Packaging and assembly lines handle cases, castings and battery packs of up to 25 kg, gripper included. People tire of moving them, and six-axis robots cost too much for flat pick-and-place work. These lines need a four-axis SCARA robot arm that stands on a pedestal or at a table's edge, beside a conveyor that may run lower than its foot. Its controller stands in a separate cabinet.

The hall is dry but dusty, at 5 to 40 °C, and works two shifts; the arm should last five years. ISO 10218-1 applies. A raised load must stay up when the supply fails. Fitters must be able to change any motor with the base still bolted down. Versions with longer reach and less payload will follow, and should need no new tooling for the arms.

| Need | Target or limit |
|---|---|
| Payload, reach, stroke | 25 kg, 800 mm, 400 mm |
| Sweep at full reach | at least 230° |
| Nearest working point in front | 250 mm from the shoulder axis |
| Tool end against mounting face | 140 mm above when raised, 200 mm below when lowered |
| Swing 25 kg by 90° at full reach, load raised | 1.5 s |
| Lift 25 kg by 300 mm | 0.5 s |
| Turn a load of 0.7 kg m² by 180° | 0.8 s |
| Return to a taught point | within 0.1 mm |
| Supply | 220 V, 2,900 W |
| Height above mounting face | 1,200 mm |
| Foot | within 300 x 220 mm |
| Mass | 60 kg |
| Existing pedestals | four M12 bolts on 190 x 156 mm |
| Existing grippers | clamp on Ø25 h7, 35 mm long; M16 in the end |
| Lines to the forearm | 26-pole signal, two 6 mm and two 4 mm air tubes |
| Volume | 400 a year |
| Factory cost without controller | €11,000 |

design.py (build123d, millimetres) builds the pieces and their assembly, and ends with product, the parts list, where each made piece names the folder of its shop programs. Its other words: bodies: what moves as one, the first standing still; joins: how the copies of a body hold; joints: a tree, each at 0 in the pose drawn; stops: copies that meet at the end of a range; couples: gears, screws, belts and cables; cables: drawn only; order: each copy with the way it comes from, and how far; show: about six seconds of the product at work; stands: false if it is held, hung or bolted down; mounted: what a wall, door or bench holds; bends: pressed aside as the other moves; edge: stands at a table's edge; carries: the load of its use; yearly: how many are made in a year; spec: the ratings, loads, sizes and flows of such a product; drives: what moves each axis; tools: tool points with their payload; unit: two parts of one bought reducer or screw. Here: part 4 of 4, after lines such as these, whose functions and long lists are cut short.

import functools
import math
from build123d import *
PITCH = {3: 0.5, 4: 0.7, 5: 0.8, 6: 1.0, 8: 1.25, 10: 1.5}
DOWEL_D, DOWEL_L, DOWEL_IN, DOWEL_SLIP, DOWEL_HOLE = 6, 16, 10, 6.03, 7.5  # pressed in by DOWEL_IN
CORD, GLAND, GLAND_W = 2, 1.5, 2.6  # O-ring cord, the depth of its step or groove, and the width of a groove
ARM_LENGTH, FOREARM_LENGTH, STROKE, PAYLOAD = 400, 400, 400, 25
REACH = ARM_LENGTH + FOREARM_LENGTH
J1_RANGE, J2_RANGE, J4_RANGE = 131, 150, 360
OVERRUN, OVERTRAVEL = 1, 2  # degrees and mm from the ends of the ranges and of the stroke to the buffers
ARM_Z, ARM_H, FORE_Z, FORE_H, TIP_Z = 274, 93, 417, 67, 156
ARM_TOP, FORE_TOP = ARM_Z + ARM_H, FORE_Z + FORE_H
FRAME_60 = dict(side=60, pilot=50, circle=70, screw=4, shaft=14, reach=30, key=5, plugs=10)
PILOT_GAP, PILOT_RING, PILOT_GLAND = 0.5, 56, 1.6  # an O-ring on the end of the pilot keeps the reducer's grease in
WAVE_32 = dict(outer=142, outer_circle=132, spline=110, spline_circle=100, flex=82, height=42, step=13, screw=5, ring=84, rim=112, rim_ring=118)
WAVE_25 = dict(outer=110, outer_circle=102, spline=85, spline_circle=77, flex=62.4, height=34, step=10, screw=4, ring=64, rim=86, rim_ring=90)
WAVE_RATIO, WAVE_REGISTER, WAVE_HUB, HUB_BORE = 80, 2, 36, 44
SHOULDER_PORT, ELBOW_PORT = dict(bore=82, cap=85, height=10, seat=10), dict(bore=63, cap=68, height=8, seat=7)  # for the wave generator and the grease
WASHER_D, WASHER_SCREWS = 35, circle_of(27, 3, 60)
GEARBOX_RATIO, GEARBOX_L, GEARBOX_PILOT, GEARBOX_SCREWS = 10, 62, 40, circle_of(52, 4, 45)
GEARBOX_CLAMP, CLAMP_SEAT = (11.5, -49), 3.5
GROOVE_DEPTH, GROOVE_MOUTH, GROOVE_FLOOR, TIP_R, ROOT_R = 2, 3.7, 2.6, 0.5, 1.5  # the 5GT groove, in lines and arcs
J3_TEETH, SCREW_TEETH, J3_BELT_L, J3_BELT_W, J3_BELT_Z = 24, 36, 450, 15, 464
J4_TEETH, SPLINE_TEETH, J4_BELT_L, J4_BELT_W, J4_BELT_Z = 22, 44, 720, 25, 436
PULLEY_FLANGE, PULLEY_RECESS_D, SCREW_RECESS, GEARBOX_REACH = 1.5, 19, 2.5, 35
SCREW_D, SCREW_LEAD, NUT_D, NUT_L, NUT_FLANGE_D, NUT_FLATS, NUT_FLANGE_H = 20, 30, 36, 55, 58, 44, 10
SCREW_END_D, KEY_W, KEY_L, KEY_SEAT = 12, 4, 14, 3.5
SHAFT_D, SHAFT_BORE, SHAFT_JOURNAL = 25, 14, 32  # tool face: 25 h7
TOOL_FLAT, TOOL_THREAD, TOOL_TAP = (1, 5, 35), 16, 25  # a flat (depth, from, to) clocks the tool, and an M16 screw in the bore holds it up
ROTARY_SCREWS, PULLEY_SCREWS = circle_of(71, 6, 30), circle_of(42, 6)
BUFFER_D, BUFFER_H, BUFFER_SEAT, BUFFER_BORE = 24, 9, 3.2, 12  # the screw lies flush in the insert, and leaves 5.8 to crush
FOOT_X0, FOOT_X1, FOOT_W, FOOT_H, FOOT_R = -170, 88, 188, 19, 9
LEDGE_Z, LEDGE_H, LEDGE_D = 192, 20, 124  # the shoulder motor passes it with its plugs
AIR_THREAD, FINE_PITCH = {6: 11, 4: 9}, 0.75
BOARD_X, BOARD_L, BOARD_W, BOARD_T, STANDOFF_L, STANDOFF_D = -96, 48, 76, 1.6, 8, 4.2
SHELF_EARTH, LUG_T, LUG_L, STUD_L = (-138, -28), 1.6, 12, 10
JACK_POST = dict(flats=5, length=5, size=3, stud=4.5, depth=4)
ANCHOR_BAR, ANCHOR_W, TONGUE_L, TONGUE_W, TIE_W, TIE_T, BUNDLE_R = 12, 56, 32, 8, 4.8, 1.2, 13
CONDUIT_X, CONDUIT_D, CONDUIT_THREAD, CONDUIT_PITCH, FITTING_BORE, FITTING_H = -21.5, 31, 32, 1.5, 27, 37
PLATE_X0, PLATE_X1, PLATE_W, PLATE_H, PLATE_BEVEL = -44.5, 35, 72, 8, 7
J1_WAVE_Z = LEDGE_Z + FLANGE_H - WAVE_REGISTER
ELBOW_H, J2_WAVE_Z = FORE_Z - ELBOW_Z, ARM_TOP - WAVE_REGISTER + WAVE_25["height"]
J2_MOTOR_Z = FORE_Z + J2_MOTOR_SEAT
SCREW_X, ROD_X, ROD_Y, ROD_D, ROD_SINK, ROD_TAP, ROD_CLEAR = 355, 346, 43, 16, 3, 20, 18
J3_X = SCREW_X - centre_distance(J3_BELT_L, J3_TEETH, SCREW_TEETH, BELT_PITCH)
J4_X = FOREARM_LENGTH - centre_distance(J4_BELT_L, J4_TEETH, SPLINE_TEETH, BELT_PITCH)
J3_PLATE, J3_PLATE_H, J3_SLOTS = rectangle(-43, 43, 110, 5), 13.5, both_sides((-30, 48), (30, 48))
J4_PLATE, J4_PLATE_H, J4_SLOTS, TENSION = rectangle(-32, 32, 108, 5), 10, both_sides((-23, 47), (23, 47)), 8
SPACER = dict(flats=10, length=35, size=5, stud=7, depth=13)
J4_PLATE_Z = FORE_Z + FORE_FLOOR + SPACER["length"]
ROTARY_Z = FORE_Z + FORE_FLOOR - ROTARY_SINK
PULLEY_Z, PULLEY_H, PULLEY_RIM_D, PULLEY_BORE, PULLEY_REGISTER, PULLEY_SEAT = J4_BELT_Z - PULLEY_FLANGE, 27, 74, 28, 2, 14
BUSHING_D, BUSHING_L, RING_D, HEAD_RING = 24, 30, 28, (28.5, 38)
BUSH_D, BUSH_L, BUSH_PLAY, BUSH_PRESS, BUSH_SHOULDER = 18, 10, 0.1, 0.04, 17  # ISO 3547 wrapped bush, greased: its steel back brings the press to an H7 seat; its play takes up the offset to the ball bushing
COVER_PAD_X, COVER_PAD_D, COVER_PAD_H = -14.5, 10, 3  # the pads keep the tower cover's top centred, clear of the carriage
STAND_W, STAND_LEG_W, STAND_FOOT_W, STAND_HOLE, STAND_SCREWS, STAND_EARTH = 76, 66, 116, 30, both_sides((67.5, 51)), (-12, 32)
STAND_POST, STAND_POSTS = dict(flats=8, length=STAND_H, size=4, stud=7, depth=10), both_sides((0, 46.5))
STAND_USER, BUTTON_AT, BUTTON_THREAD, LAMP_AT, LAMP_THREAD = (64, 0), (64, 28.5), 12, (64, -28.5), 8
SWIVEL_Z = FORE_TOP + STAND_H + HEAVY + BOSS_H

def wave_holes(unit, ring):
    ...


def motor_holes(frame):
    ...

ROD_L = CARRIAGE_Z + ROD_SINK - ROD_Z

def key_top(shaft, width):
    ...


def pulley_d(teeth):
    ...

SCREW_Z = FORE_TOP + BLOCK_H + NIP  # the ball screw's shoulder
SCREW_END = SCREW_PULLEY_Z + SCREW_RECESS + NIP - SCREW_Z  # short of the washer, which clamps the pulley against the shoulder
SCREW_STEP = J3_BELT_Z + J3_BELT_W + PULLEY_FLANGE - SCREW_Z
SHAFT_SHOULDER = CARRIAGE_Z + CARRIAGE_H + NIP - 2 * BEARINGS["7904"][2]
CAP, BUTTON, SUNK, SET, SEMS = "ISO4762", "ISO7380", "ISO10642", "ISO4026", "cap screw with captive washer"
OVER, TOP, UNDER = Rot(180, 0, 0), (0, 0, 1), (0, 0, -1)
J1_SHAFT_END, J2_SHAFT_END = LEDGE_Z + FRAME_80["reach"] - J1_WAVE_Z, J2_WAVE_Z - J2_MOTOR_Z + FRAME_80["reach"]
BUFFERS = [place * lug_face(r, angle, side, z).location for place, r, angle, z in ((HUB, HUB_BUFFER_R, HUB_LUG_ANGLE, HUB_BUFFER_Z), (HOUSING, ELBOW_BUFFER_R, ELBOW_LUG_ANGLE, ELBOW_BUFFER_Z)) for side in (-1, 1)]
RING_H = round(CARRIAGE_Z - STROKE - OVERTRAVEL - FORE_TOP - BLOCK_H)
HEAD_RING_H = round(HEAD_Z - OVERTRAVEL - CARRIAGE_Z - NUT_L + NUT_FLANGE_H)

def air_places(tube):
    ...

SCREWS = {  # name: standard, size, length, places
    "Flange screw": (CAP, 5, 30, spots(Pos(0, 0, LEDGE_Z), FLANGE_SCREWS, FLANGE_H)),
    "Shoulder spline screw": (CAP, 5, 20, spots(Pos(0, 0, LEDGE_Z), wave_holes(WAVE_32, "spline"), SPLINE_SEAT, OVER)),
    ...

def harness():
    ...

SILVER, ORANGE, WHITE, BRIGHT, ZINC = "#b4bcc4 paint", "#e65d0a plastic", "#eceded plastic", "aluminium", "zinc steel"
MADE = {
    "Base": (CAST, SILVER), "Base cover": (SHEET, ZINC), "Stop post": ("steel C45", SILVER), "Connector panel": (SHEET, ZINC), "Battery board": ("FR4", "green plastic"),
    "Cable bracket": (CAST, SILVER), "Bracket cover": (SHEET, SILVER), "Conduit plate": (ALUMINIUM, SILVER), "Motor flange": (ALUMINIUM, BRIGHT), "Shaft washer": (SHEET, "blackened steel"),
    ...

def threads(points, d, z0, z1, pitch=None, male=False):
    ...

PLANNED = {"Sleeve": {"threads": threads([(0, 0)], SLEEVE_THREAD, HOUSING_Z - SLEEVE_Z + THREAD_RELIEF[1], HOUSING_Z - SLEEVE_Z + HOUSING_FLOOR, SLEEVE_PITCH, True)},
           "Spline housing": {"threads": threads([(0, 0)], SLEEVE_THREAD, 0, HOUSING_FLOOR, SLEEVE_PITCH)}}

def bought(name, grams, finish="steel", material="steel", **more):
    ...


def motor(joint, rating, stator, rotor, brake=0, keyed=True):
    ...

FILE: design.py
def strain_wave(joint, size, unit, shaft_end, grams):
    name, top = f"strain wave reducer, hat type size {size}, {WAVE_RATIO}:1, with crossed roller bearing and Oldham coupling", unit["height"]
    return {f"{joint} circular spline": bought(name, grams[0], threads=threads(wave_holes(unit, "spline"), unit["screw"], 0, 14)),
            f"{joint} flexspline": bought(name, grams[1], "blackened steel", threads=threads(wave_holes(unit, "outer"), unit["screw"], top, top - 14)),
            f"{joint} wave generator": bought(name, grams[2], threads=threads(WASHER_SCREWS, 3, shaft_end, shaft_end - 10))}


def bearing(use, name, grams):
    return {f"{use} bearing inner ring": bought(name, grams * 0.35), f"{use} bearing outer ring": bought(name, grams * 0.65)}


def pulley(teeth, belt, bore, key, grams, set_screw=True):
    z = belt / 2 + PULLEY_FLANGE
    thread = {"male": False, "d": 4, "pitch": PITCH[4], "from": [pulley_d(teeth) / 2 - GROOVE_DEPTH, 0, z], "to": [key_top(bore, key), 0, z]}
    return bought(f"hobbed timing pulley 5GT, {teeth} teeth, {belt} wide, bore {bore} with keyway", grams, BRIGHT, "aluminium", threads=[thread] * set_screw)


def hexagon_post(kind, grams, flats, length, size, stud, depth):
    return bought(f"{kind} M{size}x{length}, {flats} across flats, male and female", grams, ZINC, threads=threads([(0, 0)], size, 0, -stud, male=True) + threads([(0, 0)], size, length, length - depth))


def screw(standard, size, length):
    name = f"{standard} M{size}x{length}"
    return bought(name, 4.5, ZINC, threads=threads([(0, 0)], size, 0, 1 - length, male=True)) if standard == SEMS else {"bought": name, "finish": ZINC}


GEARBOX_UNIT, SCREW_UNIT, SPLINE_UNIT = f"planetary gearbox, frame 60, {GEARBOX_RATIO}:1, 18 N m, 1200 N radial", f"ground high-speed ball screw {SCREW_D} x {SCREW_LEAD} with flanged nut", f"rotary ball spline {SHAFT_D} with hollow shaft"
SWIVEL_UNIT = "conduit swivel elbow 45 degrees M32x1.5"
BOUGHT = {
    **motor("Shoulder", "1000 W 3.18 N m", 1930, 550), **motor("Elbow", "750 W 2.39 N m", 1630, 450), **motor("Lift", "750 W 2.39 N m, 24 V 3.2 N m brake,", 1630, 500, brake=650), **motor("Tool", "400 W 1.27 N m", 780, 220, keyed=False),
    **strain_wave("Shoulder", 32, WAVE_32, J1_SHAFT_END, (1250, 1300, 420)), **strain_wave("Elbow", 25, WAVE_25, J2_SHAFT_END, (530, 560, 220)),
    "Gearbox case": bought(GEARBOX_UNIT, 600, threads=threads(GEARBOX_SCREWS, 5, 0, -11) + threads(motor_holes(FRAME_60), 4, -GEARBOX_L, 12 - GEARBOX_L)),
    "Gearbox input": bought(GEARBOX_UNIT, 110, threads=[{"male": False, "d": 4, "pitch": PITCH[4], "from": [GEARBOX_CLAMP[0], -0.75, GEARBOX_CLAMP[1]], "to": [GEARBOX_CLAMP[0], -11, GEARBOX_CLAMP[1]]}]),
    "Gearbox output": bought(GEARBOX_UNIT, 190, threads=threads([(0, 0)], 5, GEARBOX_REACH, GEARBOX_REACH - 12)),
    "Ball screw": bought(SCREW_UNIT, 1180, threads=threads([(0, 0)], 15, -22, SCREW_STEP, 1, True) + threads([(0, 0)], 5, SCREW_END, SCREW_END + 12)), "Ball nut": bought(SCREW_UNIT, 380),
    "Spline shaft": bought(SPLINE_UNIT, 2100, "chrome", threads=threads([(0, 0)], 20, SHAFT_SHOULDER - TIP_Z + 18, SHAFT_SHOULDER - TIP_Z + SHAFT_JOURNAL, 1, True) + threads([(0, 0)], TOOL_THREAD, 0, TOOL_TAP, 2)),
    "Spline nut": bought(SPLINE_UNIT, 560, threads=threads(PULLEY_SCREWS, 4, PULLEY_Z + PULLEY_REGISTER - ROTARY_Z, PULLEY_Z + PULLEY_REGISTER - ROTARY_Z - 11)), "Spline bearing": bought(SPLINE_UNIT, 380),
    **bearing("Screw", "angular contact ball bearing 7202", 45), **bearing("Shaft", "angular contact ball bearing 7904", 37), **bearing("Head", "BEARING 6001", 22), **bearing("Link", "BEARING 6005", 80),
    "Screw locknut": bought("self-locking bearing nut M15x1", 20, "blackened steel", threads=threads([(0, 0)], 15, 0, 9, 1)),
    "Shaft locknut": bought("self-locking bearing nut M20x1", 28, "blackened steel", threads=threads([(0, 0)], 20, 0, 10, 1)),
    "Motor pulley": pulley(J3_TEETH, J3_BELT_W, 19, 6, 35), "Screw pulley": pulley(SCREW_TEETH, J3_BELT_W, SCREW_END_D, KEY_W, 105, set_screw=False), "Gearbox pulley": pulley(J4_TEETH, J4_BELT_W, 14, 5, 47),
    "Spline pulley": bought(f"hobbed timing pulley 5GT, {SPLINE_TEETH} teeth, {J4_BELT_W} wide, one flange, bored and drilled to order", 195, BRIGHT, "aluminium"),
    # carbon-cord belts bear about 40 N a mm of width: the lift belt 600 N against 125 rated and 375 at peak, the tool belt 1000 N against 630 and 940
    "Lift belt": bought(f"carbon-cord timing belt {J3_BELT_L}-5GT-{J3_BELT_W}", 25, "black rubber", "rubber"),
    "Tool belt": bought(f"carbon-cord timing belt {J4_BELT_L}-5GT-{J4_BELT_W}", 66, "black rubber", "rubber"),
    "Motor pulley washer": bought("large washer ISO 7094, size 6", 5, ZINC), "End washer": bought("large washer ISO 7094, size 5", 4, ZINC),
    "Key": bought(f"parallel key DIN 6885 B {KEY_W}x{KEY_W}x{KEY_L}", 2), "Dowel": {"bought": f"ISO2338 {DOWEL_D}x{DOWEL_L}"}, "Standoff": {"bought": f"STANDOFF M3x{STANDOFF_L}"},
    "Spacer": hexagon_post("hexagon spacer", 18, **SPACER), "Stand post": hexagon_post("hexagon spacer", 65, **STAND_POST), "Jack post": hexagon_post("D-sub jack post", 1, **JACK_POST),
    "Motor seal": {"bought": f"ORING {PILOT_RING}x{CORD}"}, "Shaft plug": bought(f"rubber blanking plug for a {SHAFT_BORE} mm bore", 2, "black rubber", "rubber"),
    **{f"{joint} sealing cap": bought(f"NBR gearbox end cap {port['cap']} x {port['height']}", grams, "black rubber", "rubber NBR") for joint, port, grams in (("Shoulder", SHOULDER_PORT, 55), ("Elbow", ELBOW_PORT, 32))},
    "Shoulder seal": {"bought": f"ORING {WAVE_32['ring']}x{CORD}"}, "Elbow seal": {"bought": f"ORING {WAVE_25['ring']}x{CORD}"},
    "Output seal": {"bought": f"ORING {WAVE_32['rim_ring']}x{CORD}"}, "Elbow output seal": {"bought": f"ORING {WAVE_25['rim_ring']}x{CORD}"},
    "Guide rod": bought(f"linear shaft {ROD_D} h6 x {ROD_L}, hardened and ground, with spanner flats, ends tapped M10", 1100, "chrome", threads=threads([(0, 0)], 10, 0, ROD_TAP) + threads([(0, 0)], 10, ROD_L, ROD_L - ROD_TAP)),
    "Ball bushing": bought("linear ball bushing KH1630", 27), "Rod bush": bought(f"wrapped plain bush ISO 3547 {ROD_D}x{BUSH_D}x{BUSH_L}, steel-backed, acetal-lined with grease pockets", 4, "tin"),
    "Cover pad": bought(f"self-adhesive rubber bumper {COVER_PAD_D} x {COVER_PAD_H}", 0.3, "black rubber", "rubber"),
    "Buffer": bought(f"urethane buffer {BUFFER_D} x {BUFFER_H} with countersunk steel insert", 7, "#9aa1a8 plastic", "rubber"), "Stroke buffer": bought(f"urethane spring {RING_D} x {ROD_D + 1} x {RING_H}", 13, "yellow rubber", "rubber"),
    "Head buffer": bought(f"urethane washer {HEAD_RING[1]} x {HEAD_RING[0]} x {HEAD_RING_H}", 2, "yellow rubber", "rubber"),
    "Power plug": bought("circular panel plug MS3102A22-14P, 19 keyed contacts, 250 V 13 A", 70, BRIGHT, "aluminium"),
    "Earth stud": {"bought": f"STUD M4x{STUD_L}"}, "Earth nut": {"bought": "ISO4032 M4", "finish": ZINC}, "Cable tie": bought(f"cable tie {TIE_W} x 120", 1, "black plastic", "PA6"),
    "Earth lug": bought("earth ring terminal M4 with toothed lock washer", 1, "tin", "copper"),
    "Encoder socket": bought("D-sub HD26 panel plug, 5 V encoders", 12, ZINC), "User socket": bought("D-sub HD26 panel socket, 24 V 1 A", 12, ZINC),
    **{name: bought(f"push-in bulkhead union for {tube} mm air tube", tube + 2, "nickel", "brass", threads=threads([(0, 0)], AIR_THREAD[tube], 0, -5, FINE_PITCH, True)) for name, tube in (("Large air port", 6), ("Small air port", 4))},
    "Brake release button": bought("push button M12x0.75 with changeover contact, 24 V 2 A", 9, "black plastic", "brass", threads=threads([(0, 0)], BUTTON_THREAD, 0, -10, FINE_PITCH, True)),
    "Ready lamp": bought("LED panel indicator M8x0.75, 24 V 20 mA", 4, "green plastic", "brass", threads=threads([(0, 0)], LAMP_THREAD, 0, -10, FINE_PITCH, True)),
    "Conduit fitting": bought("straight swivelling conduit fitting M32x1.5", 35, "black plastic", "PA6", threads=threads([(0, 0)], CONDUIT_THREAD, 0, -PLATE_H, CONDUIT_PITCH, True)),
    "Grommet": bought(f"open grommet for a {STAND_HOLE} mm hole", 2, "black rubber", "rubber"),
    "Swivel base": bought(SWIVEL_UNIT, 8, "black plastic", "PA6", threads=threads([(0, 0)], CONDUIT_THREAD, 0, -10, CONDUIT_PITCH, True)), "Swivel elbow": bought(SWIVEL_UNIT, 40, "black plastic", "PA6"),
    **{name: screw(*kind) for name, (*kind, _) in SCREWS.items()},
}


def copies(*names):
    """Copies by name: "Dowel 2 4" is Dowel-2 to Dowel-4; a bare name is the first copy, or all of a screw."""
    out = []
    for name in names:
        numbers = [int(word) for word in name.split() if word.isdigit()]
        piece = " ".join(word for word in name.split() if not word.isdigit())
        numbers = numbers or [1, len(SCREWS[piece][3]) if piece in SCREWS else 1]
        out += [f"{piece}-{k}" for k in range(numbers[0], numbers[-1] + 1)]
    return out


def put(names, way=TOP, travel=60):
    return {"put": copies(*names.split(", ")), "from": list(way), "travel": travel}


def facing(place):
    return [round(v, 4) for v in Plane(place).z_dir]


def drive(name, travel=None):
    """The step that drives screws home along their own axis."""
    piece, _, first = copies(name)[0].rpartition("-")
    return put(name, facing(SCREWS[piece][3][int(first) - 1]), travel or SCREWS[piece][2] + 15)


def built(name, steps, way=TOP, travel=100):
    return [{"group": name, "steps": steps}, {"put": ["@" + name], "from": list(way), "travel": travel}]


def buffers(*numbers):
    return [step for k in numbers for step in (put(f"Buffer {k}", facing(BUFFERS[k - 1]), 15), drive(f"Buffer screw {k}"))]


def joined(how, *pairs):
    return [[a, b, how] for first, second in pairs for a in copies(first) for b in copies(second)]


def inside_port(place):
    return [round(v, 1) for v in (place * Pos(0, 0, 5)).position]


def hinge(name, on, moves, x, z, **more):
    return {"name": name, "type": "hinge", "on": on, "moves": moves, "at": [x, 0, z], "axis": [0, 0, 1], **more}


FRONT, BACK = (1, 0, 0), (-1, 0, 0)
ORDER = [
    put("Base"), put("Dowel 7 8"),
    *built("shoulder drive", [
        put("Motor flange"), put("Shoulder seal"), put("Shoulder circular spline, Shoulder flexspline"), drive("Shoulder spline screw"),
        put("Motor seal 1", UNDER), put("Shoulder stator, Shoulder rotor, Shoulder encoder", UNDER), drive("Motor screw 1 4", 130),
        put("Shoulder wave generator"), put("Shaft washer 1"), drive("Shaft screw 1"), drive("Washer screw 1 3"), put("Output seal")], TOP, 180),
    drive("Flange screw", 80), put("Stop post 1 2"), drive("Post screw"), put("Shoulder hub"), drive("Hub screw"), *buffers(1, 2), put("Dowel 3"), put("Shoulder sealing cap"),
    put("Inner arm"), drive("Arm screw", 110), put("Elbow stop"), drive("Stop screw"),
    *built("elbow", [
        put("Elbow housing"), put("Elbow seal", UNDER), put("Elbow circular spline, Elbow flexspline", UNDER), drive("Elbow spline screw"), *buffers(3, 4), put("Dowel 4"),
        put("Forearm"), drive("Forearm screw", 90), put("Rod bush 1 2", UNDER), put("Motor seal 2", TOP, 80), put("Elbow stator, Elbow rotor, Elbow encoder", TOP, 120), drive("Motor screw 5 8", 130),
        put("Elbow wave generator", UNDER), put("Shaft washer 2", UNDER), drive("Shaft screw 2", 50), drive("Washer screw 4 6", 50), put("Elbow output seal", UNDER)]),
    drive("Elbow output screw", 110), put("Elbow sealing cap", UNDER, 110),
    *built("spline guide", [put("Spline housing"), put("Sleeve", UNDER)], UNDER),
    put("Spline bearing, Spline nut", TOP, 120), drive("Spline bearing screw", 90), put("Spline pulley", TOP, 80), drive("Pulley screw", 70), put("Spacer 1 4", TOP, 80),
    # each belt is looped over its flanged pulley on the bench, and goes down the slot with it
    *built("tool drive", [
        put("Gearbox plate"), put("Gearbox case, Gearbox input, Gearbox output"), drive("Gearbox screw"), put("Gearbox pulley", UNDER), put("End washer 2", UNDER), drive("End screw 2"),
        drive("Gearbox pulley set screw"), put("Tool stator, Tool rotor, Tool encoder"), drive("Tool motor screw", 110), drive("Gearbox clamp screw", 45), {"put": ["Tool belt-1"], "in_place": "threaded"}]),
    drive("Gearbox plate screw", 50),
    {"group": "carriage", "steps": [
        put("Ball screw, Ball nut"), put("Carriage", TOP, 80), drive("Nut screw"), put("Shaft bearing inner ring 1, Shaft bearing outer ring 1"), put("Shaft bearing inner ring 2, Shaft bearing outer ring 2"),
        put("Bearing retainer 2"), drive("Retainer screw 5 8")]},
    *built("tower", [
        put("Tower foot"), put("Ball bushing 1 2", UNDER), put("Dowel 5 6", UNDER), put("Dowel 9 10"), put("Screw bearing inner ring 2, Screw bearing outer ring 2"),
        put("Screw bearing inner ring 1, Screw bearing outer ring 1"), put("Bearing retainer 1"), drive("Retainer screw 1 4"), put("Stroke buffer 1 2"), put("Tower pillar"), drive("Pillar screw"), put("Dowel 11"),
        {"put": ["@carriage"], "from": list(TOP), "travel": 120}, put("Screw locknut", UNDER), put("Key", FRONT, 20), put("Screw pulley", UNDER), put("End washer 1", UNDER), drive("End screw 1"),
        {"put": ["Lift belt-1"], "in_place": "threaded"}]),
    drive("Tower foot screw"),
    {"group": "lift drive", "steps": [
        put("Lift motor plate"), put("Lift stator, Lift rotor, Lift brake, Lift encoder"), drive("Motor screw 9 12", 160), put("Motor pulley", UNDER), put("Motor pulley washer", UNDER),
        drive("Motor pulley screw"), drive("Motor pulley set screw")]},
    {"put": ["@lift drive"], "path": [[45, 0, 0], [0, 0, 100]]},  # its pulley goes down where the belt's loop is wide, and is drawn back into it
    drive("Motor plate screw"), put("Belt cover"), drive("Belt cover screw"),
    # rods and shaft are pushed up into the carriage, and each is fastened before it is let go
    put("Guide rod 1", UNDER, 560), drive("Carriage screw 1"), put("Guide rod 2", UNDER, 560), drive("Carriage screw 2"), put("Spline shaft", UNDER, 720), put("Shaft locknut"), put("Shaft plug"),
    put("Head buffer"), put("Head bearing inner ring, Head bearing outer ring"), put("Tower head"), drive("Head screw"), put("Cover pad 1", (0, -1, 0), 15), put("Cover pad 2", (0, 1, 0), 15),
    put("Bellows", UNDER, 152), put("Link plate", UNDER, 90), drive("Link screw"), put("Link bearing inner ring, Link bearing outer ring", UNDER, 90), put("Shaft collar", UNDER, 70), drive("Collar screw"),
    put("Stand post 1 2"),
    *built("user panel", [
        put("Conduit stand"), put("Earth stud 2"), put("Grommet"), put("Conduit boss"), drive("Boss screw"), put("User socket 2"), put("Jack post 5 6"), put("Large air port 3 4"), put("Small air port 3 4"),
        put("Brake release button"), put("Ready lamp"), put("Earth lug 2", UNDER, 20), put("Earth nut 2", UNDER, 20),
        put("Cover plate", UNDER, 20), put("Harness anchor", UNDER, 20), drive("Cover plate screw")]),
    drive("Stand screw"), drive("Stand post screw"), put("Swivel base, Swivel elbow"),
    put("Dowel 1 2", BACK), put("Cable bracket", BACK), drive("Bracket screw"), put("Conduit plate"), drive("Conduit plate screw"), put("Conduit fitting"),
    put("Earth lug 3", BACK), drive("Earth screw"), put("Cable anchor", BACK), drive("Anchor screw"), {"put": copies("Cable tie 1 4"), "in_place": "tied"}, put("Bracket cover", BACK), drive("Bracket cover screw"),
    *built("rear panel", [
        put("Connector panel"), put("Standoff 1 4", UNDER), put("Earth stud 1", UNDER), put("Battery board"), drive("Board screw"), put("Earth lug 1"), put("Earth nut 1"), put("Power plug", BACK), drive("Plug screw"),
        put("Encoder socket", BACK), put("User socket 1", BACK), put("Jack post 1 4", BACK), put("Large air port 1 2", BACK), put("Small air port 1 2", BACK)], BACK, 130),
    drive("Panel screw"), put("Base cover", UNDER), drive("Base cover screw"),
    put("Shoulder cap"), drive("Shoulder cap screw"), put("Elbow cap", UNDER), drive("Elbow cap screw"),
    put("Arm end cap 1", BACK, 20), drive("Arm cap screw 1 4"), put("Arm end cap 2", FRONT), drive("Arm cap screw 5 8"),
    put("Forearm end cap 1", BACK), drive("Forearm cap screw 1 4"), put("Forearm end cap 2", FRONT), drive("Forearm cap screw 5 8"),
    put("Tower cover", TOP, 540), drive("Cover screw 5 8"), put("Motor cover", TOP, 190), drive("Cover screw 1 4"),
]

product = {
    "name": "Four-axis SCARA robot, 800 mm, 25 kg",
    "yearly": 400,
    "pieces": {**{name: {"folder": name.lower().replace(" ", "_"), "material": material, "finish": finish, **PLANNED.get(name, {})} for name, (material, finish) in MADE.items()}, **BOUGHT},
    "bodies": {
        "base": copies("Base"),
        "shoulder rotor": copies("Shoulder rotor", "Shoulder wave generator", "Shaft washer 1", "Shaft screw 1", "Washer screw 1 3"),
        "inner arm": copies("Inner arm", "Shoulder flexspline", "Output seal", "Elbow output seal", "Shoulder hub", "Hub screw", "Buffer 1 2", "Buffer screw 1 2", "Dowel 3", "Arm screw", "Elbow stop", "Stop screw", "Elbow flexspline",
                            "Elbow output screw", "Arm end cap 1 2", "Arm cap screw", "Shoulder cap", "Shoulder cap screw", "Elbow cap", "Elbow cap screw", "Shoulder sealing cap", "Elbow sealing cap"),
        "forearm": copies("Forearm", "Elbow housing", "Elbow seal", "Elbow circular spline", "Elbow spline screw", "Buffer 3 4", "Buffer screw 3 4", "Dowel 4 6", "Forearm screw", "Elbow stator", "Motor screw 5 12",
                          "Rod bush 1 2", "Spline housing", "Sleeve", "Bellows", "Spline bearing", "Spline bearing screw", "Spacer 1 4", "Gearbox plate", "Gearbox case", "Gearbox screw", "Tool stator",
                          "Tool motor screw", "Tool belt", "Gearbox plate screw", "Tower foot", "Ball bushing 1 2", "Screw bearing outer ring 1 2", "Bearing retainer 1", "Retainer screw 1 4", "Tower pillar",
                          "Pillar screw", "Stroke buffer 1 2", "Tower foot screw", "Lift motor plate", "Lift stator", "Lift belt", "Motor plate screw", "Head bearing outer ring", "Tower head", "Conduit stand",
                          "Conduit boss", "Boss screw", "User socket 2", "Jack post 5 6", "Large air port 3 4", "Small air port 3 4", "Brake release button", "Ready lamp", "Earth lug 2", "Earth stud 2", "Earth nut 2",
                          "Stand screw", "Stand post 1 2", "Stand post screw", "Motor seal 2", "Head buffer", "Head screw", "Dowel 9 11", "Cover pad 1 2", "Belt cover", "Belt cover screw",
                          "Cover plate", "Cover plate screw", "Harness anchor", "Cable tie 3 4",
                          "Grommet", "Elbow encoder", "Lift brake", "Lift encoder", "Tool encoder", "Forearm end cap 1 2", "Forearm cap screw", "Tower cover", "Motor cover", "Cover screw", "Swivel base"),
        "elbow rotor": copies("Elbow rotor", "Elbow wave generator", "Shaft washer 2", "Shaft screw 2", "Washer screw 4 6"),
        "swivel": copies("Swivel elbow"),
        "lift rotor": copies("Lift rotor", "Motor pulley", "Motor pulley set screw", "Motor pulley washer", "Motor pulley screw"),
        "ball screw": copies("Ball screw", "Screw pulley", "Key", "End washer 1", "End screw 1", "Screw locknut", "Screw bearing inner ring 1 2", "Head bearing inner ring"),
        "slide": copies("Carriage", "Ball nut", "Nut screw", "Guide rod 1 2", "Carriage screw", "Link plate", "Link screw", "Link bearing outer ring", "Shaft bearing outer ring 1 2", "Bearing retainer 2", "Retainer screw 5 8"),
        "tool shaft": copies("Spline shaft", "Shaft bearing inner ring 1 2", "Shaft locknut", "Link bearing inner ring", "Shaft collar", "Collar screw", "Shaft plug"),
        "spline nut": copies("Spline nut", "Spline pulley", "Pulley screw"),
        "gearbox output": copies("Gearbox output", "Gearbox pulley", "Gearbox pulley set screw", "End washer 2", "End screw 2"),
        "tool rotor": copies("Tool rotor", "Gearbox input", "Gearbox clamp screw"),
    },
    "joins": [
        *joined("press", ("Dowel 1 2", "Base"), ("Dowel 7 8", "Base"), ("Dowel 3", "Shoulder hub"), ("Dowel 4", "Elbow housing"), ("Dowel 5 6", "Tower foot"), ("Standoff 1 4", "Connector panel"), ("Rod bush 1 2", "Forearm"),
                ("Ball bushing 1 2", "Tower foot"), ("Dowel 9 10", "Tower foot"), ("Dowel 11", "Tower pillar"), ("Grommet", "Conduit stand"), ("Head bearing inner ring", "Ball screw"), ("Link bearing outer ring", "Link plate"),
                ("Shoulder sealing cap", "Shoulder hub"), ("Elbow sealing cap", "Inner arm"), ("Shaft plug", "Spline shaft"), ("Earth stud 1", "Connector panel"), ("Earth stud 2", "Conduit stand")),
        *joined("clamp", ("Shaft collar", "Spline shaft"), ("Gearbox input", "Tool rotor")),
        *joined("snap", ("Bellows", "Sleeve")),
        *joined("glue", ("Stroke buffer 1 2", "Tower foot"), ("Head buffer", "Tower head"), ("Cover pad 1 2", "Tower head")),
        *joined("tie", ("Cable tie 1 2", "Cable anchor"), ("Cable tie 3 4", "Harness anchor")),
    ],
    "joints": [
        hinge("J1", "base", "inner arm", 0, J1_WAVE_Z + 25, range=[-J1_RANGE, J1_RANGE]),
        hinge("J2", "inner arm", "forearm", ARM_LENGTH, J2_WAVE_Z - 20, range=[-J2_RANGE, J2_RANGE]),
        {"name": "J3", "type": "slide", "on": "forearm", "moves": "slide", "at": [REACH, 0, FORE_TOP], "axis": [0, 0, 1], "range": [-STROKE - OVERTRAVEL, OVERTRAVEL]},
        hinge("J4", "slide", "tool shaft", REACH, SHAFT_SHOULDER + 9, range=[-J4_RANGE, J4_RANGE]),
        hinge("shoulder rotor", "base", "shoulder rotor", 0, LEDGE_Z - 10),
        hinge("elbow rotor", "forearm", "elbow rotor", ARM_LENGTH, J2_MOTOR_Z + 10),
        hinge("swivel", "forearm", "swivel", ARM_LENGTH, SWIVEL_Z, range=[-J2_RANGE, J2_RANGE]),  # the conduit lets it turn only as far as the elbow does
        hinge("ball screw", "forearm", "ball screw", ARM_LENGTH + SCREW_X, SCREW_Z - 11),
        hinge("lift rotor", "forearm", "lift rotor", ARM_LENGTH + J3_X, FORE_TOP + J3_PLATE_H + 10),
        hinge("spline nut", "forearm", "spline nut", REACH, ROTARY_Z - 17),
        hinge("gearbox output", "forearm", "gearbox output", ARM_LENGTH + J4_X, J4_PLATE_Z + J4_PLATE_H + 5),
        hinge("tool rotor", "forearm", "tool rotor", ARM_LENGTH + J4_X, J4_PLATE_Z + J4_PLATE_H + GEARBOX_L + 10),
    ],
    "stops": [{"joint": "J3", "at": OVERTRAVEL, "between": ["Ball nut-1", "Head buffer-1"]}, {"joint": "J3", "at": -STROKE - OVERTRAVEL, "between": ["Carriage-1", "Stroke buffer-1"]}],
    "bends": [["Bellows-1", "Link plate-1"]],
    "couples": [
        {"follows": "shoulder rotor", "drive": "J1", "ratio": -WAVE_RATIO, "between": ["Shoulder wave generator-1", "Shoulder flexspline-1"], "unit": True},
        {"follows": "elbow rotor", "drive": "J2", "ratio": WAVE_RATIO, "between": ["Elbow wave generator-1", "Elbow flexspline-1"], "unit": True},
        {"follows": "swivel", "drive": "J2", "ratio": -1, "cable": True},  # nothing pulls it: the stiff conduit keeps it pointing at the shoulder
        {"follows": "ball screw", "drive": "J3", "ratio": -360 / SCREW_LEAD, "between": ["Ball screw-1", "Ball nut-1"], "unit": True},
        {"follows": "lift rotor", "drive": "ball screw", "between": ["Motor pulley-1", "Screw pulley-1"], "belt": "Lift belt-1"},
        {"follows": "spline nut", "drive": "J4", "ratio": 1, "between": ["Spline nut-1", "Spline shaft-1"], "unit": True},  # no gearing: the balls key the nut to the sliding shaft
        {"follows": "gearbox output", "drive": "spline nut", "between": ["Gearbox pulley-1", "Spline pulley-1"], "belt": "Tool belt-1"},
        {"follows": "tool rotor", "drive": "gearbox output", "ratio": GEARBOX_RATIO, "between": ["Gearbox input-1", "Gearbox output-1"], "unit": True},
    ],
    # The drives' current limits keep J1 and J2 within their reducers' ratings, and J4 within its gearbox's and belt's.
    # The speeds are those with a light tool; the controller scales speeds and ramps to the payload that is set. With 25 kg it holds J3 to 7 m/s2 (650 N at the drive),
    # which tilts the elbow's bearing with 250 of its 258 N m and the shoulder's with 560 of 580, and J1 to 200 degrees a second with the elbow bent, which asks 80 N m of J2.
    # Near the end of a range it allows only the speed from which the axis can still brake; buffers and stops are for jogging and for faults.
    # There, safety-rated monitoring in the drives also holds J1 and J2 to a speed that the buffers can stop; that speed still has to be worked out.
    "drives": [
        {"joint": "J1", "by": ["Shoulder stator-1", "Shoulder rotor-1"], "rated": 153, "peak": 395, "speed": 360},
        {"joint": "J2", "by": ["Elbow stator-1", "Elbow rotor-1"], "rated": 82, "peak": 178, "speed": 420},
        {"joint": "J3", "by": ["Lift stator-1", "Lift rotor-1"], "rated": 650, "peak": 1950, "speed": 2000, "brake": True},
        {"joint": "J4", "by": ["Tool stator-1", "Tool rotor-1"], "rated": 22, "peak": 33, "speed": 1400},
    ],
    "tools": [{"on": "Spline shaft-1", "at": [REACH, 0, TIP_Z], "payload_kg": PAYLOAD}],
    "carries": [{"on": ["Spline shaft-1"], "newtons": round(9.81 * PAYLOAD)}],
    "cables": harness(),
    "order": ORDER,
    "show": [
        {"move": {"J1": -50, "J2": 85, "J4": -35}, "seconds": 1}, {"move": {"J3": -300}, "seconds": 0.6}, {"move": {"J3": -20}, "seconds": 0.6},
        {"move": {"J1": 55, "J2": -100, "J4": 225}, "seconds": 1.5}, {"move": {"J3": -300}, "seconds": 0.6}, {"move": {"J3": 0}, "seconds": 0.6}, {"move": {"J1": 0, "J2": 0, "J4": 0}, "seconds": 1.1},
    ],
    "stands": False,
    "mounted": ["Base-1"],
    "edge": [1, 0, FOOT_X1 + 12],  # bolted to the edge of a table or pedestal, so that the shaft can reach below the foot
    "spec": {"grams": 52000, "volts": 220, "watts": 2900, "size": [None, None, 1055],
             "flows": [{"of": "air", "bar": 6, "bore": tube - 2, "in": inside_port(ports[k]), "out": inside_port(ports[k + 2])} for tube in AIR_THREAD for ports in [air_places(tube)] for k in (0, 1)]},
}
